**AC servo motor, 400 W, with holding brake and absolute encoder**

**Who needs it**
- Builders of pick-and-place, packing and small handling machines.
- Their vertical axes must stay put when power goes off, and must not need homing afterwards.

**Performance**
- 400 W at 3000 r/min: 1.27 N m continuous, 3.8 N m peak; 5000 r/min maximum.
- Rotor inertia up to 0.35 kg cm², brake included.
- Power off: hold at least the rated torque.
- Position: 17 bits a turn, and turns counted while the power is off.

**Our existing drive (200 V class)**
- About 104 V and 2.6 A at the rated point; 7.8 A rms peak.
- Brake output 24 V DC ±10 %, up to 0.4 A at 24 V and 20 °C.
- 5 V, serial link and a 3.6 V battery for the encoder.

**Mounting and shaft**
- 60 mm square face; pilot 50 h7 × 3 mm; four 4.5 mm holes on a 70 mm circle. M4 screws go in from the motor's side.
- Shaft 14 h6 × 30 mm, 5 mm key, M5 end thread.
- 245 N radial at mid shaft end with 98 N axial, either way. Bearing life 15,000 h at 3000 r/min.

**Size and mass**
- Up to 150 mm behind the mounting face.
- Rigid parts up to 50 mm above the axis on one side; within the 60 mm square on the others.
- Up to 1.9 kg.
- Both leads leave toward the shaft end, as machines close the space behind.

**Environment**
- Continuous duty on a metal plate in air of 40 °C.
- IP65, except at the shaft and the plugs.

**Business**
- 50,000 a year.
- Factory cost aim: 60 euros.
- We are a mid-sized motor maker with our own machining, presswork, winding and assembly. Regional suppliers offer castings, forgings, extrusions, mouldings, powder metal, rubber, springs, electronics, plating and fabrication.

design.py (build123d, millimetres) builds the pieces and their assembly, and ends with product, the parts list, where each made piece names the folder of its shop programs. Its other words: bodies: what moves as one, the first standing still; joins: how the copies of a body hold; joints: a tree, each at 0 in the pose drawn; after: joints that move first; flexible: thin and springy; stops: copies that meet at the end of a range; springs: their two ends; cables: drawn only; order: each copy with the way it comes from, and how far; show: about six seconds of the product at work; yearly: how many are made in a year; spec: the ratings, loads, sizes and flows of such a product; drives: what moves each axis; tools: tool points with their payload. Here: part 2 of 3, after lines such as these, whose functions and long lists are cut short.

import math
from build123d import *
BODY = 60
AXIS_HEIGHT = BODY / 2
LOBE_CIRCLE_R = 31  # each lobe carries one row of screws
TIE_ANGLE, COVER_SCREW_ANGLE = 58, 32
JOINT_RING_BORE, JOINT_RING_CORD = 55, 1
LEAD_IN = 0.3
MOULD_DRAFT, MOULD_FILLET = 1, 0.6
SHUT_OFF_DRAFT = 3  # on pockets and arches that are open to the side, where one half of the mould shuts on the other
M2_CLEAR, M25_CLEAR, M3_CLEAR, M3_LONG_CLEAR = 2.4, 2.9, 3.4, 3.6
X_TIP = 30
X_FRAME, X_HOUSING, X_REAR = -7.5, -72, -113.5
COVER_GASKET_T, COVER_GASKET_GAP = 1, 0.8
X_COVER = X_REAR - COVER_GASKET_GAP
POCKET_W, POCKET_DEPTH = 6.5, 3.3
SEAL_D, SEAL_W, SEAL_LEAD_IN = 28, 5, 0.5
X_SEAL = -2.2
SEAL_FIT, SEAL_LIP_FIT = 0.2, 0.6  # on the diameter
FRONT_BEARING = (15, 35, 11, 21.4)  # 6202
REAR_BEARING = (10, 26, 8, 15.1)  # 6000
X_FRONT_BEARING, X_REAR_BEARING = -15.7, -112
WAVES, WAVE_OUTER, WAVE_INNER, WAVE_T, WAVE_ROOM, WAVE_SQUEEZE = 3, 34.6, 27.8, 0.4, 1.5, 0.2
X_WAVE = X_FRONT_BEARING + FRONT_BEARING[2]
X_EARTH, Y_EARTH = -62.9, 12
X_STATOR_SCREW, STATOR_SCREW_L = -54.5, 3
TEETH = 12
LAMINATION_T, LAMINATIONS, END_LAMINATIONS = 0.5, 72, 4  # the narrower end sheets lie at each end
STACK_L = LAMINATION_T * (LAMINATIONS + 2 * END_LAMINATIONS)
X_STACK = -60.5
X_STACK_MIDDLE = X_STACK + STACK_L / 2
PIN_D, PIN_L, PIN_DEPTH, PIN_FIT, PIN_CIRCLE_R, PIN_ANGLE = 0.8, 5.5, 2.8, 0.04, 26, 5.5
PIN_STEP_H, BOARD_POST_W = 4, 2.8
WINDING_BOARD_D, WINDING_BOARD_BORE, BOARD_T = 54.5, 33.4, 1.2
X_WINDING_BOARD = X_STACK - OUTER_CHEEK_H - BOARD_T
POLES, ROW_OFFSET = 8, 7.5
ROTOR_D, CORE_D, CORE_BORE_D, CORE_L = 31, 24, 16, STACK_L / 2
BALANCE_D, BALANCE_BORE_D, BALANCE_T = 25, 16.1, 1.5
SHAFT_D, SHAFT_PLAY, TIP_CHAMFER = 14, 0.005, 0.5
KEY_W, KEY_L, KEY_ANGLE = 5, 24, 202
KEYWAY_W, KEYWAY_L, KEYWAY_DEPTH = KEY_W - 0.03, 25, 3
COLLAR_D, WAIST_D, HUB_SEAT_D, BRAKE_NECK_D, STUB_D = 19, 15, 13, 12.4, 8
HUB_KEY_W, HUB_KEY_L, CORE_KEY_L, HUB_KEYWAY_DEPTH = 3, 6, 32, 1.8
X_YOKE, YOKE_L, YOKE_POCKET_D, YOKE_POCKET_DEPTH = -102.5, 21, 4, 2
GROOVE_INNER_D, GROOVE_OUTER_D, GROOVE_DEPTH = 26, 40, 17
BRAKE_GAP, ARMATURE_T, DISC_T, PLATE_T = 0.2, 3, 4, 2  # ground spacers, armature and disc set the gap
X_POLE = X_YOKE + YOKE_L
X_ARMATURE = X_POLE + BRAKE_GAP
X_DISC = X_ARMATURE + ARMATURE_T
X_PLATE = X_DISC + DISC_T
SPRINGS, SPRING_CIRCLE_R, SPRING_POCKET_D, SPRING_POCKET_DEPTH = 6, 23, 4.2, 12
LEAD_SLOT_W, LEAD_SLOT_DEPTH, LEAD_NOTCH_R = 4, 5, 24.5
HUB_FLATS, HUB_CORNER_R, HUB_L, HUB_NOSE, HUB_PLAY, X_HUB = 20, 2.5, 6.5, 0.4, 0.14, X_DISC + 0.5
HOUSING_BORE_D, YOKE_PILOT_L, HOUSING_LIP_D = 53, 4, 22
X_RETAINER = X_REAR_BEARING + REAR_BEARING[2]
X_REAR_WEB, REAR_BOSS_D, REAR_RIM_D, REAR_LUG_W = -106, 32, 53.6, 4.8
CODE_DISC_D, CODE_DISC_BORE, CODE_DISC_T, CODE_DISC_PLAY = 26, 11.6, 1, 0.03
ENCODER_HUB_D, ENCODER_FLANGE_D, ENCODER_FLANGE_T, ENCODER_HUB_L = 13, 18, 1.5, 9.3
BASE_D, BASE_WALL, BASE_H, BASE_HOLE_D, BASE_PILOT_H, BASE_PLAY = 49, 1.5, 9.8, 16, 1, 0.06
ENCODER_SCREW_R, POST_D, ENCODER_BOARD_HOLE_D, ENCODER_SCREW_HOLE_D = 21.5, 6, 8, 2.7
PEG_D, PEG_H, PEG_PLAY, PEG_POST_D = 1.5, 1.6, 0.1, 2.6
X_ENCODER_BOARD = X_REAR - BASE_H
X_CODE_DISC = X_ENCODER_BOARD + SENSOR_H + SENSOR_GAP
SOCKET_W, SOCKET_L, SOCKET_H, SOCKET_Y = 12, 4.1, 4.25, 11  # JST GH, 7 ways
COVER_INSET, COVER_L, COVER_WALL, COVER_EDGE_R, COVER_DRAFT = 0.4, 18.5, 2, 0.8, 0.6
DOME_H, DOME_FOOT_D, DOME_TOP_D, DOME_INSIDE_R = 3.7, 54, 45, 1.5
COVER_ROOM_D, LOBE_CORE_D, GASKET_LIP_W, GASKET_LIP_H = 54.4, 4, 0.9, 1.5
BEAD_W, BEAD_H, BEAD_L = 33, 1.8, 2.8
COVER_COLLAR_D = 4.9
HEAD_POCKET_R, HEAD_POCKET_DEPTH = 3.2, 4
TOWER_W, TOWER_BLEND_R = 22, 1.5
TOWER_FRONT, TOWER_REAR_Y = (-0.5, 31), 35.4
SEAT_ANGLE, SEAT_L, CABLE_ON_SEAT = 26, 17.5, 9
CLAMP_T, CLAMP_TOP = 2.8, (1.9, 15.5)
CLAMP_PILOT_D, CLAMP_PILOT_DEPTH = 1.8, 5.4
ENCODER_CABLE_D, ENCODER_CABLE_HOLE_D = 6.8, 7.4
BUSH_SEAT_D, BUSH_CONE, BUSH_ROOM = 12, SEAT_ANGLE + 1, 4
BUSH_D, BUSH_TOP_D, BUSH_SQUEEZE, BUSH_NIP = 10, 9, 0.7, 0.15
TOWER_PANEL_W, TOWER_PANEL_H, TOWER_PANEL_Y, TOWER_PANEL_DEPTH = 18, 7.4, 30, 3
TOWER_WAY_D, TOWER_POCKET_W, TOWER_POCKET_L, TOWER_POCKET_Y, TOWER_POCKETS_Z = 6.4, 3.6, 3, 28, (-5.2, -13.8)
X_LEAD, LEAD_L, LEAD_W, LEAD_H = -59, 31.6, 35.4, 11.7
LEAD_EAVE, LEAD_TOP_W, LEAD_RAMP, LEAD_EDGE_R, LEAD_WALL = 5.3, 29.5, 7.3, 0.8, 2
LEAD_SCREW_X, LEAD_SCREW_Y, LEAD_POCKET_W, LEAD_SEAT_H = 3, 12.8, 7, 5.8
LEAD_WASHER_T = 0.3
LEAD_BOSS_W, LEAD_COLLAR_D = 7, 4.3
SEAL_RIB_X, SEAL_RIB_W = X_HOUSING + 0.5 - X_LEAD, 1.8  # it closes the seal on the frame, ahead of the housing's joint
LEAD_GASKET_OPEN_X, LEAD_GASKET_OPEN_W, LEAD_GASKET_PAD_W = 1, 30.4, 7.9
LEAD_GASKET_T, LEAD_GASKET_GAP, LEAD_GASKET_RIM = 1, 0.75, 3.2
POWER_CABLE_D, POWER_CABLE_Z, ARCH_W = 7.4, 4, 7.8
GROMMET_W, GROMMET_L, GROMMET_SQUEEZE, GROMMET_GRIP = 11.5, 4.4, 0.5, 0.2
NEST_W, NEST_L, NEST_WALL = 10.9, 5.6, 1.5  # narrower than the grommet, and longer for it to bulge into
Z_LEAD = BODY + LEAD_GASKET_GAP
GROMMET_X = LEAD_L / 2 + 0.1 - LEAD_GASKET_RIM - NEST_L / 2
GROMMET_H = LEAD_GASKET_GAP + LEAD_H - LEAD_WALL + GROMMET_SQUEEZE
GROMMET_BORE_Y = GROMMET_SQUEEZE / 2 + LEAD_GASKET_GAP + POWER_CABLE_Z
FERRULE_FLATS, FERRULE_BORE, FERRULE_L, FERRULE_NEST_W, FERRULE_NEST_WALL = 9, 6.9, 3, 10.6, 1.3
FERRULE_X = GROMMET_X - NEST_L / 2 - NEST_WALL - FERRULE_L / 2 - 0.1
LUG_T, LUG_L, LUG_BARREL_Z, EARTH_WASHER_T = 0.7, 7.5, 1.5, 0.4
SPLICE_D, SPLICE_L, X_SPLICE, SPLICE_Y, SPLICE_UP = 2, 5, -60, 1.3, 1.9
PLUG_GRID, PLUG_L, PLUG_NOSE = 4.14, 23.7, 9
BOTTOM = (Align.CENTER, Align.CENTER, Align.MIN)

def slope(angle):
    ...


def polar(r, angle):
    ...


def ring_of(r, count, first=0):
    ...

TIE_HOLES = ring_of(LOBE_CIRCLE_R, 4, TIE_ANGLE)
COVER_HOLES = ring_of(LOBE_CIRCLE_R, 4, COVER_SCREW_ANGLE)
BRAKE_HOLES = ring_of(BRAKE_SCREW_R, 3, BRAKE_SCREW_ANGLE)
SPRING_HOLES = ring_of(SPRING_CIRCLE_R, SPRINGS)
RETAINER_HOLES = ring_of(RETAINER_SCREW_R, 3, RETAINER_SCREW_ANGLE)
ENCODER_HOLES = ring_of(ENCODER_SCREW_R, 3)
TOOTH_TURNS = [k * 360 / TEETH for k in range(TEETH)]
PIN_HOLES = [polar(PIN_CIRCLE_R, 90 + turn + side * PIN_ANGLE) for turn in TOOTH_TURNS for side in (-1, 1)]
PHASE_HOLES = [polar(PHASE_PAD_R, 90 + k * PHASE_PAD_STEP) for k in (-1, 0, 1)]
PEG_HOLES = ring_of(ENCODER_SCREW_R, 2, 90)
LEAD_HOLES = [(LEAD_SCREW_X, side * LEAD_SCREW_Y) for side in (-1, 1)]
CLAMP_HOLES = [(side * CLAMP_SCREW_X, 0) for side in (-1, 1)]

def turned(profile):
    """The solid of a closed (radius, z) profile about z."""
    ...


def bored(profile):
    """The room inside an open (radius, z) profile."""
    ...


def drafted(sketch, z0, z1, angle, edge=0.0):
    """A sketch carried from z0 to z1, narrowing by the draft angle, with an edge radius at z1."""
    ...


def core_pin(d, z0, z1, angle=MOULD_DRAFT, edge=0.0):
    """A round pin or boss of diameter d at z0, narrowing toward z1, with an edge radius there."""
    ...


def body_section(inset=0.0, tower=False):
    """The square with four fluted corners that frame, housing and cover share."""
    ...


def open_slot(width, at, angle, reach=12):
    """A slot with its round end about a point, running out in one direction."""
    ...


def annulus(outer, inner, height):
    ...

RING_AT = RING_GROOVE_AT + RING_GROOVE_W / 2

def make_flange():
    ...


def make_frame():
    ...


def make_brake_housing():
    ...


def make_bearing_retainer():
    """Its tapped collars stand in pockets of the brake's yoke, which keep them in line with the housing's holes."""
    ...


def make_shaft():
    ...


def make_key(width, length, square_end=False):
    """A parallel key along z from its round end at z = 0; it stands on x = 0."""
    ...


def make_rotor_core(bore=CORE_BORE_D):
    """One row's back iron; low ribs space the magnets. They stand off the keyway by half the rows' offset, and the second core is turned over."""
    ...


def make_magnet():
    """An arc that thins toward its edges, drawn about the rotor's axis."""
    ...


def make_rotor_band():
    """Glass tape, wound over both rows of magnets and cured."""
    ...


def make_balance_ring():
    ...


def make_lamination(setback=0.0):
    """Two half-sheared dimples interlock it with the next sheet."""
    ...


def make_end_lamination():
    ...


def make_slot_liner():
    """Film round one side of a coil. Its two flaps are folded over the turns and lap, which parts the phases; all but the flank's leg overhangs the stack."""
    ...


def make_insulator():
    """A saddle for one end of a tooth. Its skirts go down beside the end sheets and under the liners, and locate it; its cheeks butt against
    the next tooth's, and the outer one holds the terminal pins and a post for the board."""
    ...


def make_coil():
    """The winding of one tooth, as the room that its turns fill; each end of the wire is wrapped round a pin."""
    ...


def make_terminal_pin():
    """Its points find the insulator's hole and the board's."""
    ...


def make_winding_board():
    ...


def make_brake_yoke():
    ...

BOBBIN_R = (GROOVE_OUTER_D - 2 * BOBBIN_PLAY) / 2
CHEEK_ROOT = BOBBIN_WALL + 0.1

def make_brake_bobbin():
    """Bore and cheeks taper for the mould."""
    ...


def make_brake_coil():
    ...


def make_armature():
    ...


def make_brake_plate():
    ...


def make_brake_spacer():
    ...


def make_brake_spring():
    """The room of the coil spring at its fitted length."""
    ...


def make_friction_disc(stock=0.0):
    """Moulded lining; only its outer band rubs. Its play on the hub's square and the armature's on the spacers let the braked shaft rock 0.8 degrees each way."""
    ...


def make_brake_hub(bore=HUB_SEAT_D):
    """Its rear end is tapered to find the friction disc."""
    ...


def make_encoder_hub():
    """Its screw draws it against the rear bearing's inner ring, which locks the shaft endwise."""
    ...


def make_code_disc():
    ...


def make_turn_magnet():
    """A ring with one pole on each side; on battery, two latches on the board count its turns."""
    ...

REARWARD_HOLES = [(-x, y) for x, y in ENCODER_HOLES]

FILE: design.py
def make_encoder_base():
    """A dust cup round the disc: it is piloted in the housing, and two pegs locate the board on it."""
    with BuildPart() as base:
        add(core_pin(BASE_D, 0, BASE_H))
        with BuildSketch(mode=Mode.PRIVATE) as room:
            Circle(BASE_D / 2 - BASE_WALL)
            for spots, width in ((REARWARD_HOLES, POST_D - 0.4), (PEG_HOLES, PEG_POST_D)):
                for x, y in spots:
                    add(open_slot(width, (x, y), math.degrees(math.atan2(y, x))), mode=Mode.SUBTRACT)
            fillet([v for v in room.vertices() if math.hypot(v.X, v.Y) > BASE_D / 2 - BASE_WALL - 0.01], 1)
        add(drafted(room.sketch, BASE_H, BASE_WALL, MOULD_DRAFT, MOULD_FILLET), mode=Mode.SUBTRACT)
        add(core_pin(HOUSING_LIP_D - BASE_PLAY, 0, -BASE_PILOT_H, edge=LEAD_IN))
        add(core_pin(BASE_HOLE_D, -BASE_PILOT_H, BASE_WALL, 2), mode=Mode.SUBTRACT)
        with Locations(*PEG_HOLES):
            add(core_pin(PEG_D, BASE_H, BASE_H + PEG_H, edge=LEAD_IN))
        with Locations(*REARWARD_HOLES):
            add(core_pin(M25_CLEAR + 0.1, BASE_H, 0, 0.6), mode=Mode.SUBTRACT)
    return base.part


def make_encoder_board():
    with BuildPart() as board:
        add(annulus(BASE_D, ENCODER_BOARD_HOLE_D, BOARD_T))
        for holes, d in ((REARWARD_HOLES, ENCODER_SCREW_HOLE_D), (PEG_HOLES, PEG_D + PEG_PLAY)):
            with Locations(*holes):
                Hole(d / 2)
    return board.part


def make_board_socket():
    """Side-entry socket; its mouth faces +y."""
    with BuildPart() as socket:
        Box(SOCKET_W, SOCKET_L, SOCKET_H, align=BOTTOM)
        with Locations((0, 1, 0.8)):
            Box(SOCKET_W - 1.6, SOCKET_L, SOCKET_H - 1.4, align=BOTTOM, mode=Mode.SUBTRACT)
    return socket.part


def make_board_plug():
    with BuildPart() as plug:
        with Locations((0, 1 - SOCKET_L / 2, 0.8)):
            Box(SOCKET_W - 1.55, 5.7, SOCKET_H - 1.4, align=(Align.CENTER, Align.MIN, Align.MIN))
        with Locations((0, SOCKET_L / 2 + 0.2, 0.8)):
            Box(4, 2, SOCKET_H, align=(Align.CENTER, Align.MIN, Align.MIN))
    return plug.part


# ---------------------------------------------------------------- encoder cover (z = 0 at its gasket face)
COVER_DEPTH = COVER_L + DOME_H
SEAT_UP = Vector(0, math.sin(math.radians(SEAT_ANGLE)), -math.cos(math.radians(SEAT_ANGLE)))
SEAT_FRONT = Vector(0, TOWER_FRONT[1], TOWER_FRONT[0])
SEAT = Plane(SEAT_FRONT + SEAT_UP * CABLE_ON_SEAT, x_dir=(1, 0, 0), z_dir=Vector(1, 0, 0).cross(SEAT_UP))


def head_pocket(k):
    """Room for the head of a rear tie screw, open to the side and to the flute."""
    with BuildSketch() as pocket:
        with Locations(Pos(*TIE_HOLES[k]) * Rot(0, 0, 90 * k) * Pos(6, 6)):
            RectangleRounded(12 + 2 * HEAD_POCKET_R, 12 + 2 * HEAD_POCKET_R, HEAD_POCKET_R)
    return pocket.sketch


def cover_room_section(inset=0.0):
    with BuildSketch() as room:
        Circle(COVER_ROOM_D / 2 - inset)
        with Locations(*TIE_HOLES):
            Circle(HEAD_POCKET_R + 1.5 + inset, mode=Mode.SUBTRACT)
        fillet([v for v in room.vertices() if min(abs(v.X), abs(v.Y)) > 1], 3 - inset)
    return room.sketch


def cover_room():
    """What the core forms: the room for the encoder, domed like the outside."""
    with BuildPart() as room:
        add(drafted(cover_room_section(), 0, COVER_WALL - COVER_L, MOULD_DRAFT, MOULD_FILLET))
        add(bored([(DOME_FOOT_D / 2 - 2.2, COVER_WALL - COVER_L), (DOME_TOP_D / 2 - 0.8, COVER_WALL - COVER_DEPTH)]))
        fillet(room.faces().sort_by(Axis.Z)[0].edges(), DOME_INSIDE_R)
    return room.part


BUSH_FOOT_R = BUSH_SEAT_D / 2 - BUSH_ROOM * slope(BUSH_CONE)


def tower_cores():
    """What the slide forms under the clamp: the bush's cone, the way for the cores, and blind pockets beside the screws."""
    foot = SEAT.from_local_coords((0, 0, -BUSH_ROOM))
    with BuildPart() as cores:
        with Locations(SEAT.location):
            add(core_pin(BUSH_SEAT_D, 0, -BUSH_ROOM, BUSH_CONE))
        with BuildSketch(mode=Mode.PRIVATE) as pockets:
            with Locations(*[(z, x) for z in TOWER_POCKETS_Z for x, _ in CLAMP_HOLES]):
                RectangleRounded(TOWER_POCKET_L, TOWER_POCKET_W, 1)
        with Locations(Plane.ZX.location):
            add(core_pin(TOWER_WAY_D, foot.Y + 2, DOME_TOP_D / 2).moved(Pos(foot.Z, 0)))
            for pocket in pockets.faces():
                add(drafted(pocket, BODY * 2 / 3, TOWER_POCKET_Y, MOULD_DRAFT))
    return cores.part


def lobe_cores():
    """Room for the heads of the tie screws; the lobes behind them are cored out."""
    with BuildPart() as cores:
        for k in range(4):
            add(drafted(head_pocket(k), 0, -HEAD_POCKET_DEPTH, SHUT_OFF_DRAFT))
        with Locations(*ring_of(LOBE_CIRCLE_R - 0.8, 4, TIE_ANGLE)):
            add(core_pin(LOBE_CORE_D, -HEAD_POCKET_DEPTH, COVER_WALL - COVER_L))
    return cores.part


def cover_skin():
    ridge = SEAT_FRONT + SEAT_UP * SEAT_L
    with BuildPart() as skin:
        add(drafted(body_section(COVER_INSET, tower=True), 0, -COVER_L, COVER_DRAFT))
        fillet(skin.faces().sort_by(Axis.Z)[0].edges(), COVER_EDGE_R)
        add(bored([(DOME_FOOT_D / 2, -COVER_L), (DOME_TOP_D / 2, -COVER_DEPTH)]))
        with BuildSketch(mode=Mode.PRIVATE) as spine:
            Rectangle(TOWER_W, BODY, align=(Align.CENTER, Align.MIN))
        add(drafted(spine.sketch, 0, -COVER_DEPTH, COVER_DRAFT))
        with BuildSketch(Plane.ZY):
            Polygon((1, BODY / 2 - COVER_INSET), (0, BODY / 2 - COVER_INSET), TOWER_FRONT, (ridge.Z, ridge.Y), (-COVER_DEPTH, TOWER_REAR_Y), (-BODY, TOWER_REAR_Y),
                    (-BODY, 2 * BODY), (1, 2 * BODY), align=None)
        extrude(amount=BODY, both=True, mode=Mode.SUBTRACT)
    return skin.part


def cover_moulding():
    """Collars round its screws bear on the housing, and so fix the gasket's squeeze."""
    with BuildPart() as cover:
        add(cover_skin())
        with Locations(*COVER_HOLES):
            add(core_pin(COVER_COLLAR_D, 0, COVER_GASKET_GAP))
        add(cover_room(), mode=Mode.SUBTRACT)
        add(tower_cores(), mode=Mode.SUBTRACT)
        with BuildSketch(mode=Mode.PRIVATE) as panel:
            with Locations((0, TOWER_PANEL_Y)):
                RectangleRounded(TOWER_PANEL_W, TOWER_PANEL_H, 1.5)
        add(drafted(panel.sketch, -COVER_DEPTH, TOWER_PANEL_DEPTH - COVER_DEPTH, 5), mode=Mode.SUBTRACT)
        add(lobe_cores(), mode=Mode.SUBTRACT)
        with Locations(*COVER_HOLES):
            add(core_pin(M3_CLEAR + 0.3, -COVER_L, COVER_GASKET_GAP, 0.6), mode=Mode.SUBTRACT)
    return cover.part


def make_encoder_cover():
    """The pilot holes for the clamp's screws stand square to its seat, and are drilled."""
    with BuildPart() as cover:
        add(cover_moulding())
        with Locations(SEAT.location):
            with Locations(*CLAMP_HOLES):
                r = CLAMP_PILOT_D / 2
                add(turned([(0, 0), (r, 0), (r, -CLAMP_PILOT_DEPTH), (0, -CLAMP_PILOT_DEPTH - r / slope(59))]), mode=Mode.SUBTRACT)
    return cover.part


def gasket_bead():
    """A blend from the tower's foot down onto the housing's top, which dies away toward both ends."""
    top = BODY / 2 - COVER_INSET
    with BuildPart() as bead:
        with BuildSketch() as face:
            with Locations((0, top - 1)):
                Trapezoid(BEAD_W + 2, BEAD_H + 1, 25, align=(Align.CENTER, Align.MIN))
            fillet(face.vertices().group_by(Axis.Y)[-1], 10)
        extrude(amount=COVER_GASKET_T + BEAD_L)
        with BuildSketch(Plane.ZY):
            with BuildLine():
                crest = RadiusArc((0, top + BEAD_H), (COVER_GASKET_T + BEAD_L, top + 0.3), 3 * BEAD_L)
                Polyline(crest @ 1, (COVER_GASKET_T + BEAD_L, top), (COVER_GASKET_T, top), (COVER_GASKET_T, top - 0.5), (0, top - 0.5), crest @ 0)
            make_face()
        extrude(amount=BODY, both=True, mode=Mode.INTERSECT)
    return bead.part


def make_cover_gasket():
    """A lip inside the cover's rim keeps it in place, and a bead lies before the tower's foot."""
    with BuildPart() as gasket:
        with BuildSketch():
            add(body_section(COVER_INSET - 0.1))
            for k in range(4):
                add(head_pocket(k), mode=Mode.SUBTRACT)
            with Locations(*COVER_HOLES):
                Circle(COVER_COLLAR_D / 2, mode=Mode.SUBTRACT)
        extrude(amount=COVER_GASKET_T, dir=(0, 0, 1))
        add(gasket_bead())
        extrude(cover_room_section(0.15), amount=GASKET_LIP_H, dir=(0, 0, -1))
        extrude(cover_room_section(0.15 + GASKET_LIP_W), amount=BODY, both=True, mode=Mode.SUBTRACT)
    return gasket.part


def make_cable_clamp():
    """The plate on the tower: it squeezes the bush round the encoder cable. Its y runs up the seat."""
    half = TOWER_W / 2 - 0.1
    with BuildPart() as clamp:
        for z, (front, rear), lean in ((0, (0, SEAT_L), 0), (CLAMP_T, CLAMP_TOP, CLAMP_T * slope(3))):
            with BuildSketch(Plane.XY.offset(z)):
                with Locations((0, (front + rear) / 2 - CABLE_ON_SEAT)):
                    Rectangle(2 * (half - lean), rear - front)
        loft(ruled=True)
        fillet(clamp.faces().sort_by(Axis.Z)[-1].edges(), 0.5)
        add(core_pin(ENCODER_CABLE_HOLE_D + 0.2, CLAMP_T, 0, 2), mode=Mode.SUBTRACT)
        with Locations(*CLAMP_HOLES):
            Hole(M2_CLEAR / 2)
    return clamp.part


def make_cable_bush():
    """A soft rubber cone; the clamp presses it 15 % shorter, until it all but fills its seat and grips the cable."""
    bore, foot, top = (ENCODER_CABLE_D - GROMMET_GRIP) / 2, BUSH_FOOT_R + BUSH_NIP, BUSH_ROOM + BUSH_SQUEEZE
    return turned([(bore + 0.1, 0), (foot, 0), (BUSH_D / 2, (BUSH_D / 2 - foot) / slope(BUSH_CONE)), (BUSH_TOP_D / 2, top), (bore + 0.1, top), (bore, top - 1), (bore, 1)])


# ---------------------------------------------------------------- lead cover (drawn upright, z = 0 at its gasket face)
def lead_block(wall=0.0):
    """The cover's outside, or with a wall the room inside it: leaning flanks and a ramp at the rear."""
    lean, top = slope(MOULD_DRAFT), LEAD_H - wall
    front, rear, side, eave = LEAD_L / 2 - 1.6 * wall, -LEAD_L / 2 + wall, LEAD_W / 2 - wall, LEAD_EAVE - 0.4 * wall
    flank = [(side, 0), (side - eave * lean, eave), (LEAD_TOP_W / 2 - 0.6 * wall, top)]
    with BuildPart() as block:
        with BuildSketch(Plane.XZ):
            Polygon((rear, 0), (front, 0), (front - top * lean, top), (LEAD_RAMP - LEAD_L / 2 + 0.35 * wall, top), (rear + eave * lean, eave), align=None)
        extrude(amount=LEAD_W, both=True)
        with BuildSketch(Plane.YZ):
            Polygon(*flank, *[(-y, z) for y, z in flank[::-1]], align=None)
        extrude(amount=LEAD_L, both=True, mode=Mode.INTERSECT)
        fillet([e for e in block.edges() if e.center().Z > 0.1], LEAD_EDGE_R)
    return block.part


def cable_arch(x0, x1):
    """An opening for the power cable that is open toward the gasket."""
    with BuildPart() as arch:
        with BuildSketch(Plane.YZ.offset(x0)):
            with BuildLine():
                crown = CenterArc((0, POWER_CABLE_Z), ARCH_W / 2, SHUT_OFF_DRAFT, 180 - 2 * SHUT_OFF_DRAFT)
                foot = (crown @ 0).X + (crown @ 0).Y * slope(SHUT_OFF_DRAFT)
                Polyline(crown @ 1, (-foot, 0), (foot, 0), crown @ 0)
            make_face()
        extrude(amount=x1 - x0, dir=(1, 0, 0))
    return arch.part


def grommet_nest():
    with BuildSketch() as nest:
        with Locations((GROMMET_X, 0)):
            RectangleRounded(NEST_L, NEST_W, 0.5)
    return nest.sketch


def lead_room():
    """What the core forms, round the screw bosses, the sealing rib and the cage for grommet and ferrule."""
    ceiling = LEAD_H - LEAD_WALL
    with BuildPart() as room:
        add(lead_block(LEAD_WALL))
        for x, y in LEAD_HOLES:
            way = math.copysign(90, y)
            add(drafted(open_slot(LEAD_POCKET_W + 3, (x, y), way), ceiling, LEAD_SEAT_H - LEAD_WALL, MOULD_DRAFT), mode=Mode.SUBTRACT)
            add(drafted(open_slot(LEAD_BOSS_W, (x, y), way), LEAD_SEAT_H - LEAD_WALL, 0, MOULD_DRAFT), mode=Mode.SUBTRACT)
        with BuildSketch(mode=Mode.PRIVATE) as cage:
            with Locations((GROMMET_X + 1, 0)):
                RectangleRounded(NEST_L + 2 * NEST_WALL + 2, NEST_W + 2 * NEST_WALL, 1)
            with Locations((FERRULE_X + 1, 0)):
                RectangleRounded(FERRULE_L + 2 * NEST_WALL + 2, FERRULE_NEST_W + 2 * FERRULE_NEST_WALL, 1)
        add(drafted(cage.sketch, ceiling, 0, 0.6), mode=Mode.SUBTRACT)
        with BuildSketch(mode=Mode.PRIVATE) as rib:
            with Locations((SEAL_RIB_X, 0)):
                Rectangle(SEAL_RIB_W, LEAD_W, align=(Align.MIN, Align.CENTER))
        add(drafted(rib.sketch, ceiling, 0, 0.6), mode=Mode.SUBTRACT)
        with BuildSketch(mode=Mode.PRIVATE) as ferrule_nest:
            with Locations((FERRULE_X, 0)):
                RectangleRounded(FERRULE_L + 0.3, FERRULE_NEST_W + 0.1, 0.3)
        for nest in (grommet_nest(), ferrule_nest.sketch):
            add(drafted(nest, 0, ceiling, 0.6))
        add(cable_arch(FERRULE_X - FERRULE_L - NEST_WALL, GROMMET_X))
    return room.part


def make_lead_cover():
    """Collars round its screws bear on the frame, and so fix the gasket's squeeze."""
    with BuildPart() as cover:
        add(lead_block())
        add(lead_room(), mode=Mode.SUBTRACT)
        add(cable_arch(GROMMET_X, LEAD_L), mode=Mode.SUBTRACT)
        for x, y in LEAD_HOLES:
            add(drafted(open_slot(LEAD_POCKET_W, (x, y), math.copysign(90, y)), LEAD_H, LEAD_SEAT_H, 2), mode=Mode.SUBTRACT)
        with Locations(*LEAD_HOLES):
            add(core_pin(LEAD_COLLAR_D, 0, -LEAD_GASKET_GAP))
            add(core_pin(M2_CLEAR + 0.1, -LEAD_GASKET_GAP, LEAD_SEAT_H), mode=Mode.SUBTRACT)
    return cover.part


def lead_gasket_section():
    """Open from the sealing rib over the frame's window and the earth lug, and under the ferrule; the grommet stands in a hole of its own."""
    rear = SEAL_RIB_X + SEAL_RIB_W + 0.2
    with BuildSketch() as section:
        RectangleRounded(LEAD_L + 0.2, LEAD_W + 0.2, 1)
        with BuildSketch(mode=Mode.SUBTRACT):
            with Locations((rear, 0)):
                RectangleRounded(LEAD_GASKET_OPEN_X - rear, LEAD_GASKET_OPEN_W, 1, align=(Align.MIN, Align.CENTER))
                RectangleRounded(FERRULE_X + FERRULE_L / 2 + 0.1 - rear, POWER_CABLE_D, 0.5, align=(Align.MIN, Align.CENTER))
            for x, y in LEAD_HOLES:
                add(open_slot(LEAD_GASKET_PAD_W, (x, y), math.copysign(90, y)), mode=Mode.SUBTRACT)
        add(grommet_nest(), mode=Mode.SUBTRACT)
        with Locations(*LEAD_HOLES):
            Circle(LEAD_COLLAR_D / 2, mode=Mode.SUBTRACT)
    return section.sketch


def make_lead_gasket():
    with BuildPart() as gasket:
        extrude(lead_gasket_section(), amount=LEAD_GASKET_T, dir=(0, 0, 1))
    return gasket.part


def make_lead_grommet():
    """A soft rubber block round the power cable, along z; it stands on y = 0 and the cover presses it down."""
    with BuildPart() as grommet:
        with BuildSketch():
            RectangleRounded(GROMMET_W, GROMMET_H, 0.5, align=(Align.CENTER, Align.MIN))
        extrude(amount=GROMMET_L)
        with Locations((0, GROMMET_BORE_Y)):
            r = POWER_CABLE_D / 2
            add(bored([(r, 0), (r - GROMMET_GRIP, GROMMET_L / 2), (r, GROMMET_L)]), mode=Mode.SUBTRACT)
    return grommet.part

# ---------------------------------------------------------------- bought parts
def make_cap_screw(length, d=3):
    """ISO 4762."""
    head, key = {2.5: (4.5, 2), 3: (5.5, 2.5)}[d]
    with BuildPart() as screw:
        add(bored([(d / 2 - 0.35, -length), (d / 2, 0.35 - length), (d / 2, 0), (head / 2, 0), (head / 2, d - 0.3), (head / 2 - 0.25, d)]))
        with BuildSketch(Plane.XY.offset(d)):
            RegularPolygon(key / 2, 6, major_radius=False)
        extrude(amount=-0.55 * d, mode=Mode.SUBTRACT)
    return screw.part


def make_pan_screw(d, length):
    """ISO 7045 with cross recess; d = 2.2 is the thread-forming screw for plastics."""
    head, height = {2: (4, 1.6), 2.2: (4.2, 1.8), 2.5: (5, 2.1), 3: (5.6, 2.4)}[d]
    tip = (0.2, 1.75) if d == 2.2 else (0.38 * d, 0.12 * d)
    with BuildPart() as screw:
        add(bored([(tip[0], -length), (d / 2, tip[1] - length), (d / 2, 0), (head / 2, 0), (head / 2, height)]))
        fillet(screw.edges().group_by(Axis.Z)[-1], height / 2)
        for plane in (Plane.XZ, Plane.YZ):
            with BuildSketch(plane):
                Polygon((-0.28 * head, height), (-0.08 * head, 0.35 * height), (0.08 * head, 0.35 * height), (0.28 * head, height), align=None)
            extrude(amount=0.06 * head, both=True, mode=Mode.SUBTRACT)
    return screw.part


def make_set_screw(length):
    """ISO 4026 M3."""
    with BuildPart() as screw:
        add(bored([(1.15, -length), (1.5, 0.35 - length), (1.5, 0)]))
        with BuildSketch():
            RegularPolygon(0.75, 6, major_radius=False)
        extrude(amount=-1.5, mode=Mode.SUBTRACT)
    return screw.part


def make_earth_washer():
    """Drawn with its teeth pressed flat."""
    return annulus(6, 3.2, EARTH_WASHER_T)


def make_lead_washer():
    return annulus(5, 2.2, LEAD_WASHER_T)


def make_ferrule():
    """Crimped to a hexagon into the power cable's sheath. Shut in the lead cover, it takes pull and push, and its flat on the frame takes twist."""
    with BuildPart() as ferrule:
        with BuildSketch():
            RegularPolygon(FERRULE_FLATS / 2, 6, major_radius=False)
            Circle(FERRULE_BORE / 2, mode=Mode.SUBTRACT)
        extrude(amount=FERRULE_L / 2, both=True)
    return ferrule.part


def make_splice():
    return annulus(SPLICE_D, SPLICE_D / 2, SPLICE_L)


def ball_track(bore, outside, width, play=0.0):
    with BuildPart() as track:
        with Locations((0, 0, width / 2)):
            Torus((bore + outside) / 4, 0.15 * (outside - bore) + play)
    return track.part


def make_inner_ring(bore, outside, width, ring):
    c = LEAD_IN
    with BuildPart() as inner:
        add(turned([(bore / 2 + c, 0), (ring / 2, 0), (ring / 2, width), (bore / 2 + c, width), (bore / 2, width - c), (bore / 2, c)]))
        add(ball_track(bore, outside, width, 0.02), mode=Mode.SUBTRACT)
    return inner.part


def make_outer_ring(bore, outside, width, ring):
    """With the balls, cage and seals."""
    c, r, gap, land = LEAD_IN, outside / 2, ring / 2 + 0.2, 0.42 * outside
    with BuildPart() as outer:
        add(turned([(gap, c), (land, c), (land, 0), (r - c, 0), (r, c), (r, width - c), (r - c, width), (land, width), (land, width - c), (gap, width - c)]))
        add(ball_track(bore, outside, width))
    return outer.part


def make_wave_washer():
    """Pressed down from a free height of 2.7."""
    rise = (WAVE_ROOM + WAVE_SQUEEZE - WAVE_T) / 2
    rims = [Edge.make_spline([(*polar(d / 2, a), rise * (1 + math.cos(math.radians(WAVES * a)))) for a in range(0, 360, 9)], periodic=True) for d in (WAVE_INNER, WAVE_OUTER)]
    with BuildPart() as washer:
        add(Solid.extrude(Face.make_surface_from_curves(*rims), (0, 0, WAVE_T)))
    return washer.part


def make_oil_seal():
    """Its hollow side and sprung lip face outward."""
    r, lip = (SEAL_D + SEAL_FIT) / 2, (SHAFT_D - SEAL_LIP_FIT) / 2
    return turned([(lip + 1.2, 0), (r - LEAD_IN, 0), (r, LEAD_IN), (r, SEAL_W), (r - 1.1, SEAL_W), (r - 1.4, 1.3), (lip + 2.8, 1.3), (lip + 2, 2.4),
                   (lip + 2.4, 3.2), (lip + 2.1, 4.1), (lip + 1.2, 4.5), (lip + 0.6, 4.5), (lip, 3.6), (lip + 0.8, 2)])


def make_o_ring():
    with BuildPart() as ring:
        Torus((JOINT_RING_BORE + JOINT_RING_CORD) / 2, JOINT_RING_CORD / 2)
    return ring.part


def make_earth_lug():
    """Ring tongue with its crimp barrel toward -y."""
    with BuildPart() as lug:
        with BuildSketch():
            Circle(2.75)
            Rectangle(2.6, LUG_L, align=(Align.CENTER, Align.MAX))
            Circle(1.6, mode=Mode.SUBTRACT)
        extrude(amount=LUG_T)
        with BuildSketch(Plane.XZ.offset(LUG_L)):
            with Locations((0, LUG_BARREL_Z)):
                Circle(1.3)
        extrude(amount=-3.5)
    return lug.part


def make_plug(across, high):
    """A keyed nylon plug with a latch, along x from its wire face; it lies on z = 0."""
    w, h, body = across * PLUG_GRID + 1.5, high * PLUG_GRID + 1.5, PLUG_L - PLUG_NOSE
    with BuildPart() as plug:
        Box(body, w, h, align=(Align.MIN, Align.CENTER, Align.MIN))
        with BuildSketch(Plane.YZ.offset(body)) as noses:
            with Locations((0, h / 2)):
                with GridLocations(PLUG_GRID, PLUG_GRID, across, high):
                    RectangleRounded(3.5, 3.5, 0.6)
                    Circle(1.1, mode=Mode.SUBTRACT)
            with Locations((0, h / 2 + (high - 1) * PLUG_GRID / 2 + 1.5)):
                Rectangle((across - 1) * PLUG_GRID + 1, 0.5)
        extrude(amount=PLUG_NOSE)
        with BuildSketch(Plane.XZ):
            Polygon((9, h), (11, h), (11, h + 1.6), (19, h + 1.6), (19, h + 0.6), (21.5, h + 2.6), (3, h + 2.6), (3, h + 1.6), (9, h + 1.6), align=None)
        extrude(amount=1.7, both=True)
    return plug.part


# ---------------------------------------------------------------- places
def forward(x, turn=0, at=(0, 0)):
    """On the axis at station x, with the piece's z toward the shaft's tip."""
    return Pos(x, 0, AXIS_HEIGHT) * Plane.YZ.location * Rot(0, 0, turn) * Pos(*at)


def rearward(x, turn=0, at=(0, 0)):
    """The same with the piece's z toward the encoder."""
    return forward(x, turn, at) * Rot(0, 180, 0)


def point(x, y=0.0, up=0.0):
    return [x, y, AXIS_HEIGHT + up]


CLAMP_PLACE = forward(X_COVER) * SEAT.location
LEAD_PLACE = Pos(X_LEAD, 0, Z_LEAD)
SOCKET_PLACE = rearward(X_ENCODER_BOARD - BOARD_T) * Pos(0, SOCKET_Y)
POWER_PLUG_PLACE, BRAKE_PLUG_PLACE, ENCODER_PLUG_PLACE = Pos(66, 76), Pos(66, 64), Pos(44, 99)
MAGNET_PLACES = [(x, KEY_ANGLE + side * ROW_OFFSET / 2 + k * 360 / POLES) for x, side in ((X_STACK_MIDDLE, -1), (X_STACK, 1)) for k in range(POLES)]
SHEETS = [X_STACK + k * LAMINATION_T for k in range(LAMINATIONS + 2 * END_LAMINATIONS)]
Z_POWER = Z_LEAD + POWER_CABLE_Z

if __name__ == "__main__":
    lamination, end_lamination, splice, lead_washer = make_lamination(), make_end_lamination(), make_splice(), make_lead_washer()
    liner, insulator, coil, pin = make_slot_liner(), make_insulator(), make_coil(), make_terminal_pin()
    core, magnet, balance_ring, o_ring = make_rotor_core(), make_magnet(), make_balance_ring(), make_o_ring()
    spring, spacer = make_brake_spring(), make_brake_spacer()
    short_screw, tie_screw = make_cap_screw(12), make_cap_screw(50)
    cover_screw, plate_screw, retainer_screw = make_pan_screw(3, 25), make_pan_screw(3, 16), make_cap_screw(5, 2.5)
    encoder_screw, lead_screw, clamp_screw = make_pan_screw(2.5, 16), make_pan_screw(2, 10), make_pan_screw(2.2, 8)
    assembly = Compound(children=[
        forward(X_FRAME) * make_frame(),  # Frame-1
        forward(0) * make_flange(),  # Flange-1
        forward(X_HOUSING) * make_brake_housing(),  # Brake housing-1
        *[forward(x) * o_ring for x in (X_FRAME - RING_AT, X_HOUSING + RING_AT)],  # Joint O-ring
        *[forward(-POCKET_DEPTH, at=at) * short_screw for at in TIE_HOLES],  # Flange screw
        *[rearward(X_REAR, at=at) * tie_screw for at in TIE_HOLES],  # Tie screw
        forward(X_SEAL) * make_oil_seal(),  # Oil seal-1
        forward(X_WAVE - WAVE_SQUEEZE) * make_wave_washer(),  # Wave washer-1
        forward(X_FRONT_BEARING) * make_outer_ring(*FRONT_BEARING),  # Front bearing outer ring-1
        forward(X_FRONT_BEARING) * make_inner_ring(*FRONT_BEARING),  # Front bearing inner ring-1
        forward(X_REAR_BEARING) * make_outer_ring(*REAR_BEARING),  # Rear bearing outer ring-1
        forward(X_REAR_BEARING) * make_inner_ring(*REAR_BEARING),  # Rear bearing inner ring-1
        forward(X_RETAINER) * make_bearing_retainer(),  # Bearing retainer-1
        *[rearward(X_REAR_WEB, at=at) * retainer_screw for at in RETAINER_HOLES],  # Retainer screw
        *[forward(x, turn) * lamination for turn in TOOTH_TURNS for x in SHEETS[END_LAMINATIONS:-END_LAMINATIONS]],  # Stator lamination
        *[forward(x, turn) * end_lamination for turn in TOOTH_TURNS for x in SHEETS[:END_LAMINATIONS] + SHEETS[-END_LAMINATIONS:]],  # End lamination
        *[way(X_STACK_MIDDLE, turn) * liner for turn in TOOTH_TURNS for way in (forward, rearward)],  # Slot liner
        *[place * insulator for turn in TOOTH_TURNS for place in (forward(X_STACK + STACK_L, turn), rearward(X_STACK, turn))],  # Tooth insulator
        *[forward(X_STACK_MIDDLE, turn) * coil for turn in TOOTH_TURNS],  # Stator coil
        *[rearward(X_STACK - PIN_STEP_H + PIN_DEPTH, at=at) * pin for at in PIN_HOLES],  # Terminal pin
        rearward(X_WINDING_BOARD + BOARD_T) * make_winding_board(),  # Winding board-1
        Pos(X_STATOR_SCREW, 0, BODY) * make_set_screw(STATOR_SCREW_L),  # Stator screw-1
        forward(0, KEY_ANGLE) * make_shaft(),  # Shaft-1
        forward(X_TIP - KEYWAY_L, KEY_ANGLE, (SHAFT_D / 2 - KEYWAY_DEPTH, 0)) * make_key(KEY_W, KEY_L, True),  # Shaft key-1
        forward(X_STACK_MIDDLE - CORE_KEY_L / 2, KEY_ANGLE, (CORE_BORE_D / 2 - HUB_KEYWAY_DEPTH, 0)) * make_key(HUB_KEY_W, CORE_KEY_L),  # Core key-1
        *[forward(X_STACK_MIDDLE, KEY_ANGLE) * Rot(over, 0, 0) * core for over in (0, 180)],  # Rotor core
        *[forward(x, turn) * magnet for x, turn in MAGNET_PLACES],  # Rotor magnet
        forward(X_STACK) * make_rotor_band(),  # Rotor band-1
        *[forward(x) * balance_ring for x in (X_STACK + STACK_L, X_STACK - BALANCE_T)],  # Balance ring
        forward(X_HUB + (HUB_L - HUB_KEY_L) / 2, KEY_ANGLE, (HUB_SEAT_D / 2 - HUB_KEYWAY_DEPTH, 0)) * make_key(HUB_KEY_W, HUB_KEY_L),  # Hub key-1
        forward(X_HUB, KEY_ANGLE) * make_brake_hub(),  # Brake hub-1
        forward(X_DISC, KEY_ANGLE) * make_friction_disc(),  # Friction disc-1
        forward(X_YOKE) * make_brake_yoke(),  # Brake yoke-1
        forward(X_POLE - GROOVE_DEPTH) * make_brake_bobbin(),  # Brake bobbin-1
        forward(X_POLE - GROOVE_DEPTH + CHEEK_ROOT) * make_brake_coil(),  # Brake coil-1
        *[forward(X_POLE - SPRING_POCKET_DEPTH, at=at) * spring for at in SPRING_HOLES],  # Brake spring
        forward(X_ARMATURE) * make_armature(),  # Armature-1
        *[forward(X_POLE, at=at) * spacer for at in BRAKE_HOLES],  # Brake spacer
        forward(X_PLATE) * make_brake_plate(),  # Brake plate-1
        *[forward(X_PLATE + PLATE_T, at=at) * plate_screw for at in BRAKE_HOLES],  # Plate screw
        *[rearward(X_REAR_WEB, at=at) * short_screw for at in BRAKE_HOLES],  # Yoke screw
        rearward(X_REAR) * make_encoder_base(),  # Encoder base-1
        rearward(X_REAR_BEARING) * make_encoder_hub(),  # Encoder hub-1
        forward(X_CODE_DISC) * make_code_disc(),  # Code disc-1
        forward(X_CODE_DISC + CODE_DISC_T + ENCODER_FLANGE_T) * make_turn_magnet(),  # Turn magnet-1
        rearward(X_REAR_BEARING - ENCODER_HUB_L) * make_cap_screw(8),  # Hub screw-1
        rearward(X_ENCODER_BOARD) * make_encoder_board(),  # Encoder board-1
        SOCKET_PLACE * make_board_socket(),  # Board socket-1
        SOCKET_PLACE * make_board_plug(),  # Board plug-1
        *[rearward(X_ENCODER_BOARD - BOARD_T, at=at) * encoder_screw for at in ENCODER_HOLES],  # Encoder screw
        forward(X_COVER - (COVER_GASKET_T - COVER_GASKET_GAP) / 2) * make_cover_gasket(),  # Cover gasket-1
        forward(X_COVER) * make_encoder_cover(),  # Encoder cover-1
        *[rearward(X_COVER - COVER_L, at=at) * cover_screw for at in COVER_HOLES],  # Cover screw
        CLAMP_PLACE * Pos(0, 0, -BUSH_ROOM) * make_cable_bush(),  # Cable bush-1
        CLAMP_PLACE * make_cable_clamp(),  # Cable clamp-1
        *[CLAMP_PLACE * Pos(x, y, CLAMP_T) * clamp_screw for x, y in CLAMP_HOLES],  # Clamp screw
        Pos(X_EARTH, Y_EARTH, BODY) * make_earth_lug(),  # Earth lug-1
        Pos(X_EARTH, Y_EARTH, BODY + LUG_T) * make_earth_washer(),  # Earth washer-1
        Pos(X_EARTH, Y_EARTH, BODY + LUG_T + EARTH_WASHER_T) * make_pan_screw(3, 5),  # Earth screw-1
        Pos(X_LEAD, 0, BODY - (LEAD_GASKET_T - LEAD_GASKET_GAP) / 2) * make_lead_gasket(),  # Lead gasket-1
        Pos(X_LEAD + GROMMET_X - GROMMET_L / 2, 0, BODY - GROMMET_SQUEEZE / 2) * Plane.YZ.location * make_lead_grommet(),  # Lead grommet-1
        Pos(X_LEAD + FERRULE_X, 0, Z_POWER) * Plane.YZ.location * make_ferrule(),  # Cable ferrule-1
        *[Pos(X_SPLICE - SPLICE_L, side * SPLICE_Y, Z_POWER + SPLICE_UP) * Plane.YZ.location * splice for side in (-1, 1)],  # Brake splice
        LEAD_PLACE * make_lead_cover(),  # Lead cover-1
        *[LEAD_PLACE * Pos(x, y, LEAD_SEAT_H) * lead_washer for x, y in LEAD_HOLES],  # Lead cover washer
        *[LEAD_PLACE * Pos(x, y, LEAD_SEAT_H + LEAD_WASHER_T) * lead_screw for x, y in LEAD_HOLES],  # Lead cover screw
        POWER_PLUG_PLACE * make_plug(2, 2),  # Power plug-1
        BRAKE_PLUG_PLACE * make_plug(2, 1),  # Brake plug-1
        ENCODER_PLUG_PLACE * make_plug(3, 3),  # Encoder plug-1
    ])


# ---------------------------------------------------------------- product
def copies(name, count, first=1):
    return [f"{name}-{k}" for k in range(first, first + count)]


def made(name, material, finish, **more):
    return {name: {"folder": name.lower().replace(" ", "_"), "material": material, "finish": finish, **more}}


def put(names, way=None, travel=None, **more):
    return {"put": [names] if isinstance(names, str) else names, **({"from": way, "travel": travel} if way else {}), **more}


def stack_of(tooth):
    ends = copies("End lamination", 2 * END_LAMINATIONS, 2 * tooth * END_LAMINATIONS + 1)
    return [*ends[:END_LAMINATIONS], *copies("Stator lamination", LAMINATIONS, tooth * LAMINATIONS + 1), *ends[END_LAMINATIONS:]]


def across(angle):
    """The direction square to the shaft at that angle from +y toward +z."""
    return [0, *polar(1, angle)]


def along(place, x, y, z):
    return list((place * Pos(x, y, z)).position)


def cable(d, finish, *points):
    """Each point is a place, or a place and the direction there."""
    through = []
    for k, entry in enumerate(points):
        spots = [p[0] if isinstance(p, tuple) else p for p in (points[max(k - 1, 0)], entry, points[min(k + 1, len(points) - 1)])]
        way = Vector(*entry[1]) if isinstance(entry, tuple) else Vector(*spots[2]) - Vector(*spots[0])
        through.append(["stator", spots[1], list(way.normalized())])
    return {"d": d, "finish": finish, "through": through}


FRONT, REAR, UP, DOWN = [1, 0, 0], [-1, 0, 0], [0, 0, 1], [0, 0, -1]
SEAT_OUT = [math.sin(math.radians(SEAT_ANGLE)), 0, math.cos(math.radians(SEAT_ANGLE))]
X_SHEATH = X_LEAD + FERRULE_X - FERRULE_L / 2 - 2  # the sheath runs on past the ferrule's edge
CORE_WIRE_D, BRAKE_WIRE_D, BUNDLE_D = 1.3, 1, 2.5  # cores of 0.5 and 0.2 mm2, and the encoder's seven
X_DROP, X_BRAKE_DROP, CORE_BEND_R, BRAKE_BEND_R, LOOP_R = X_WINDING_BOARD - 0.7, X_WINDING_BOARD - 1.8, 4, 3.1, 7.8
SHEATH_END = along(POWER_PLUG_PLACE, -18, -2, 5)
BLACK, AMBER, CAST = "#2b2b2e plastic", "#cdbd7e rubber", "#aca7a0 cast aluminium"


def tooth_steps(tooth):
    stack, turn = stack_of(tooth), TOOTH_TURNS[tooth]
    front, rear = copies("Tooth insulator", 2, 2 * tooth + 1)
    liners = copies("Slot liner", 2, 2 * tooth + 1)
    return [{"group": f"tooth {tooth + 1}", "steps": [
        # One die blanks both kinds of sheet and presses each onto the last, so that it gives out whole stacks
        put(stack[0]), *[put(sheet, FRONT, 3) for sheet in stack[1:]], put(front, FRONT, 8), put(rear, REAR, 8),
        put(copies("Terminal pin", 2, 2 * tooth + 1), REAR, 8), put(liners[0], across(turn), 10), put(liners[1], across(turn + 180), 10),
        # The liners' flaps stand open while the tooth is wound, and are then folded
        put(f"Stator coil-{tooth + 1}", in_place="wound")]}, put(f"@tooth {tooth + 1}", *([FRONT, 60] if tooth else []))]


def tooth_joins(tooth):
    stack = stack_of(tooth)
    front, rear = copies("Tooth insulator", 2, 2 * tooth + 1)
    coil, pins, liners = f"Stator coil-{tooth + 1}", copies("Terminal pin", 2, 2 * tooth + 1), copies("Slot liner", 2, 2 * tooth + 1)
    return [*[[a, b, "crimp"] for a, b in zip(stack, stack[1:])],  # interlocked dimples
            [liners[1], f"Slot liner-{2 * ((tooth + 1) % TEETH) + 1}", "glue"],  # the tongues hold the ring, and the varnish dip sets it
            [front, stack[-1], "glue"], [rear, stack[0], "glue"], [coil, front, "glue"],  # impregnating varnish
            *[[liner, coil, "glue"] for liner in liners],
            *[[pin, rear, "press"] for pin in pins], *[[pin, other, "solder"] for pin in pins for other in (coil, "Winding board-1")]]


def phase_core(k, colour):
    """From the sheath, down through the frame's window, and along the winding board to its hole. The board faces rearward, so its x runs along -y."""
    x, up = PHASE_HOLES[k]
    y, z = -x, Z_POWER - 0.2
    return cable(CORE_WIRE_D, colour, ([X_SHEATH, 0.3 * y, z], REAR), ([X_DROP + CORE_BEND_R, 0.5 * y, z], [-1, 0.05 * y, 0]),
                 ([X_DROP, 0.7 * y, z - CORE_BEND_R], [0, 0.02 * y, -1]), (point(X_DROP, y, up), DOWN))


def brake_core(side):
    """From the sheath to a splice under the lead cover; the coil's own lead goes on through the window, 1.7 clear of the live pins,
    back through the notches in plate and armature, and down the yoke's slot."""
    y, wide, z, r = side * 0.55, side * SPLICE_Y, Z_POWER + SPLICE_UP, BRAKE_BEND_R
    return cable(BRAKE_WIRE_D, "yellow plastic", ([X_SHEATH, wide, z], REAR), ([X_BRAKE_DROP + r, wide, z], REAR), ([X_BRAKE_DROP, wide, z - r], DOWN),
                 (point(X_BRAKE_DROP, y, LEAD_NOTCH_R + r), DOWN), (point(X_BRAKE_DROP - r, y, LEAD_NOTCH_R), REAR),
                 (point(X_POLE - 0.5, y, LEAD_NOTCH_R), REAR), (point(X_POLE - 0.5 - r, y, LEAD_NOTCH_R - r), DOWN), (point(X_POLE - 0.5 - r, y, BOBBIN_R - 0.1), DOWN))


def earth_core():
    """One loose turn under the lead cover gives it 30 of slack, so that it goes taut long after the phases."""
    x, y, r = X_EARTH - 1.7, -10.4, CORE_BEND_R
    loop = [([x + polar(r, angle)[0], y + polar(r, angle)[1], BODY + up], [*polar(1, angle + 90), 0]) for angle, up in ((120, 2.6), (180, 2.4), (270, 2), (360, 1.2))]
    return cable(CORE_WIRE_D, "green plastic", ([X_SHEATH, -0.4, Z_POWER - 1.9], [-1, -0.5, 0]), *loop, ([X_EARTH + 1.2, -3, BODY + 0.8], [-0.25, 1, 0]),
                 ([X_EARTH, Y_EARTH - LUG_L, BODY + LUG_BARREL_Z], [0, 1, 0]))


def encoder_bundle():
    """From the bush to the board's plug, in one loose turn, so that the cover lifts far enough to unplug it."""
    x, _, z = end = along(SOCKET_PLACE, 0, SOCKET_L / 2 + 2.6, 2.2)
    return cable(BUNDLE_D, "grey plastic", (along(CLAMP_PLACE, 0, 0, -BUSH_ROOM), [-0.3, 0, -1]), ([x - 5, 5, z - 8], DOWN),
                 ([x - 5, 2.5 - LOOP_R, z - 10.5 - LOOP_R], [0, -1, 0]), ([x - 4.5, -2 * LOOP_R, z - 8], [0.1, 0, 1]),
                 ([x - 3.3, -2 * LOOP_R, z], [0.15, 0, 1]), ([x - 1.6, -LOOP_R, z + LOOP_R], [0.15, 1, 0]), (end, DOWN))


def plug_core(place, d, colour, y, z, spread):
    """From the sheath's end to one way of a plug."""
    return cable(d, colour, (along(Pos(*SHEATH_END), 0, *spread), FRONT), (along(place, 0, y, z), FRONT))


WAY = PLUG_GRID / 2

product = {
    "name": "400 W AC servo motor with holding brake, 60 mm flange",
    "yearly": 50000,
    "pieces": {
        **made("Frame", "aluminium 6063-T6", "anodised aluminium"),
        **made("Flange", "aluminium A380", CAST),
        **made("Brake housing", "aluminium A380", CAST),
        **made("Bearing retainer", "steel DC01", "zinc steel"),
        **made("Stator lamination", "electrical steel M400-50A", "steel"),
        **made("End lamination", "electrical steel M400-50A", "steel"),
        **made("Tooth insulator", "PBT-GF30 V0", "#e6dfc8 plastic"),
        **made("Winding board", "FR4", "green plastic"),
        **made("Shaft", "steel C45", "steel"),
        **made("Rotor core", "sintered steel", "steel"),
        **made("Balance ring", "brass C260", "brass"),
        **made("Brake hub", "sintered steel", "steel"),
        **made("Friction disc", "bakelite", "#5a4632 plastic"),  # a phenolic brake lining, bought as compound with a static friction of 0.35 at least
        **made("Brake yoke", "sintered steel", "steel"),  # soft magnetic iron powder
        **made("Brake bobbin", "PBT-GF30 V0", "#e6dfc8 plastic"),
        **made("Brake spring", "spring steel", "steel"),
        **made("Armature", "steel DC01", "steel"),
        **made("Brake spacer", "cold-heading steel C10C", "steel"),
        **made("Brake plate", "steel DC01", "steel"),
        **made("Encoder base", "PBT-GF30 V0", BLACK),
        **made("Encoder hub", "aluminium 6061-T6", "aluminium"),
        **made("Encoder board", "FR4", "green plastic"),
        **made("Cover gasket", "silicone", AMBER),
        **made("Encoder cover", "PBT-GF30 V0", BLACK),
        **made("Cable bush", "rubber NBR", "black rubber"),
        **made("Cable clamp", "PBT-GF30 V0", BLACK),
        **made("Lead gasket", "silicone", AMBER),
        **made("Lead grommet", "silicone", "black rubber"),
        **made("Lead cover", "PBT-GF30 V0", BLACK),
        "Joint O-ring": {"bought": "ORING 55x1", "material": "rubber FKM"},
        # Every machine screw is bought with a thread-locking patch, which its size name can't say
        "Stator screw": {"bought": "ISO4026 M3x3"},
        "Flange screw": {"bought": "ISO4762 M3x12", "finish": "blackened steel"},
        "Tie screw": {"bought": "ISO4762 M3x50", "finish": "blackened steel"},
        "Yoke screw": {"bought": "ISO4762 M3x12", "finish": "blackened steel"},
        "Hub screw": {"bought": "ISO4762 M3x8", "finish": "blackened steel"},
        "Plate screw": {"bought": "ISO7045 M3x16"},
        "Retainer screw": {"bought": "ISO4762 M2.5x5", "finish": "blackened steel"},
        "Encoder screw": {"bought": "ISO7045 M2.5x16"},
        "Cover screw": {"bought": "ISO7045 M3x25", "finish": "blackened steel"},
        "Clamp screw": {"bought": "TAPPING 2.2x8", "finish": "blackened steel"},
        "Lead cover screw": {"bought": "ISO7045 M2x10", "finish": "blackened steel"},
        "Lead cover washer": {"bought": "ISO7089 M2", "finish": "blackened steel"},  # captive on its screw
        "Earth screw": {"bought": "ISO7045 M3x5"},
        "Front bearing outer ring": {"bought": "BEARING 6202"},
        "Front bearing inner ring": {"bought": "BEARING 6202"},
        "Rear bearing outer ring": {"bought": "BEARING 6000"},
        "Rear bearing inner ring": {"bought": "BEARING 6000"},
        "Oil seal": {"bought": "radial shaft seal 14 x 28 x 5 NBR", "material": "rubber NBR", "finish": "black rubber", "grams": 4},
        "Wave washer": {"bought": "bearing preload wave washer 27.8 x 34.6 x 0.4, three waves, 2.7 free, 70 N at 1.5", "material": "spring steel", "finish": "blackened steel", "grams": 1.1, "flexible": True},
        "Shaft key": {"bought": "parallel key 5 x 5 to DIN 6885, one end round, cut to 24", "material": "steel C45", "finish": "steel", "grams": 4.6},
        "Core key": {"bought": "parallel key DIN 6885 A 3 x 3 x 32", "material": "steel C45", "finish": "steel", "grams": 2.2},
        "Hub key": {"bought": "parallel key DIN 6885 A 3 x 3 x 6", "material": "steel C45", "finish": "steel", "grams": 0.4},
        "Rotor magnet": {"bought": "NdFeB N48SH arc magnet 10.3 x 3.4 x 20, epoxy coated", "material": "neodymium", "finish": "dark grey paint", "grams": 4.7},
        "Rotor band": {"bought": "glass fibre banding tape with epoxy resin, class F, 0.15", "material": "FR4", "finish": "#d8cf9a plastic", "grams": 1.1},
        # Only the wire is bought: the maker winds both kinds of coil in place, and each is drawn as the room that it fills
        "Stator coil": {"bought": "enamelled copper wire 0.53 mm grade 2 class F, 57 turns, 0.46 ohm", "material": "copper", "finish": "copper", "grams": 11.5},
        "Brake coil": {"bought": "enamelled copper wire 0.224 mm, 1450 turns, brake coil 24 V 8.6 W", "material": "copper", "finish": "copper", "grams": 54},
        "Slot liner": {"bought": "creased slot insulation, aramid and polyester NMN 0.2, class F", "material": "PET", "finish": "#efe9d8 plastic", "grams": 0.22},
        "Terminal pin": {"bought": "knurled terminal pin 0.8 x 5.5, tinned brass", "material": "brass C260", "finish": "tin", "grams": 0.02},
        "Code disc": {"bought": "reflective glass code disc 26 x 11.6 x 1, 256 lines and absolute track", "material": "glass", "finish": "clear", "grams": 1.1},
        "Turn magnet": {"bought": "bonded NdFeB ring magnet 18 x 13.1 x 2, two poles", "material": "neodymium", "finish": "dark grey paint", "grams": 1.4},
        "Board socket": {"bought": "JST SM07B-GHS-TB socket, 7 ways", "material": "PA6", "finish": "#e9e2cc plastic", "grams": 0.3},
        "Board plug": {"bought": "JST GHR-07V-S plug, 7 ways", "material": "PA6", "finish": "white plastic", "grams": 0.2},
        "Earth lug": {"bought": "ring terminal M3 for 0.5 mm2, tinned", "material": "copper", "finish": "tin", "grams": 0.25},
        "Cable ferrule": {"bought": "crimp sleeve for 7.4 mm cable, 3 long", "material": "brass C260", "finish": "tin", "grams": 0.8},
        "Brake splice": {"bought": "crimp splice for 0.2 mm2 in a nylon sleeve", "material": "PA6", "finish": "white plastic", "grams": 0.06},
        "Earth washer": {"bought": "serrated lock washer DIN 6798 A 3.2", "material": "spring steel", "finish": "zinc steel", "grams": 0.05},
        "Power plug": {"bought": "Mini Universal Mate-N-Lok plug 172167-1, 4 ways, 600 V 9 A", "material": "PA6", "finish": "#e9e2cc plastic", "grams": 3},
        "Brake plug": {"bought": "Mini Universal Mate-N-Lok plug 172165-1, 2 ways, 600 V 9 A", "material": "PA6", "finish": "#e9e2cc plastic", "grams": 2},
        "Encoder plug": {"bought": "Mini Universal Mate-N-Lok plug 172169-1, 9 ways", "material": "PA6", "finish": "#e9e2cc plastic", "grams": 5},
    },
    "bodies": {
        "stator": ["Frame-1"],
        # The friction disc turns with the hub, but floats along it and lifts off both faces when the brake lets go
        "rotor": ["Shaft-1", "Shaft key-1", "Core key-1", *copies("Rotor core", 2), *copies("Rotor magnet", 2 * POLES), "Rotor band-1", *copies("Balance ring", 2), "Hub key-1",
                  "Brake hub-1", "Friction disc-1", "Front bearing inner ring-1", "Rear bearing inner ring-1", "Encoder hub-1", "Code disc-1", "Turn magnet-1", "Hub screw-1"],
        "armature": ["Armature-1"],
    },
    "joins": [
        *[join for tooth in range(TEETH) for join in tooth_joins(tooth)],
        *[[name, "Shaft-1", "press"] for name in ("Shaft key-1", "Front bearing inner ring-1", "Rear bearing inner ring-1")],
        *[[name, "Shaft-1", "glue"] for name in (*copies("Rotor core", 2), "Brake hub-1")],  # retaining compound; the keys carry the torque
        *[[name, f"Rotor core-{k // POLES + 1}", "glue"] for k, name in enumerate(copies("Rotor magnet", 2 * POLES))],
        ["Rotor band-1", "Rotor magnet-1", "glue"],  # its resin cures on the magnets
        *[[ring, core, "glue"] for ring, core in zip(copies("Balance ring", 2), copies("Rotor core", 2))],
        ["Stator lamination-1", "Frame-1", "press"],
        ["Oil seal-1", "Flange-1", "press"],
        ["Brake bobbin-1", "Brake yoke-1", "glue"], ["Brake coil-1", "Brake bobbin-1", "glue"],  # potted
        ["Code disc-1", "Encoder hub-1", "glue"], ["Turn magnet-1", "Encoder hub-1", "glue"],
        ["Board socket-1", "Encoder board-1", "solder"],
        ["Board plug-1", "Board socket-1", "press"],
    ],
    "joints": [
        # The springs apply the brake and its coil pulls it off, which is no axis of the controller and so has no drive
        {"name": "brake", "type": "slide", "on": "stator", "moves": "armature", "at": point(X_ARMATURE), "axis": REAR, "range": [0, BRAKE_GAP]},
        {"name": "shaft", "type": "hinge", "on": "stator", "moves": "rotor", "at": point(0), "axis": FRONT, "after": {"brake": BRAKE_GAP}},
    ],
    "stops": [{"joint": "brake", "at": 0, "between": ["Armature-1", "Friction disc-1"]}, {"joint": "brake", "at": BRAKE_GAP, "between": ["Armature-1", "Brake yoke-1"]}],
    "springs": [{"copy": f"Brake spring-{k + 1}", "from": ["stator", point(X_POLE - SPRING_POCKET_DEPTH, *at)], "to": ["armature", point(X_ARMATURE, *at)]}
                for k, at in enumerate(SPRING_HOLES)],
    "drives": [{"joint": "shaft", "by": ["Stator coil-1", "Rotor magnet-1"], "rated": 1.27, "peak": 3.8, "speed": 30000, "brake": True}],
    "tools": [{"on": "Shaft-1", "at": point(X_TIP / 2), "payload_kg": 25}],
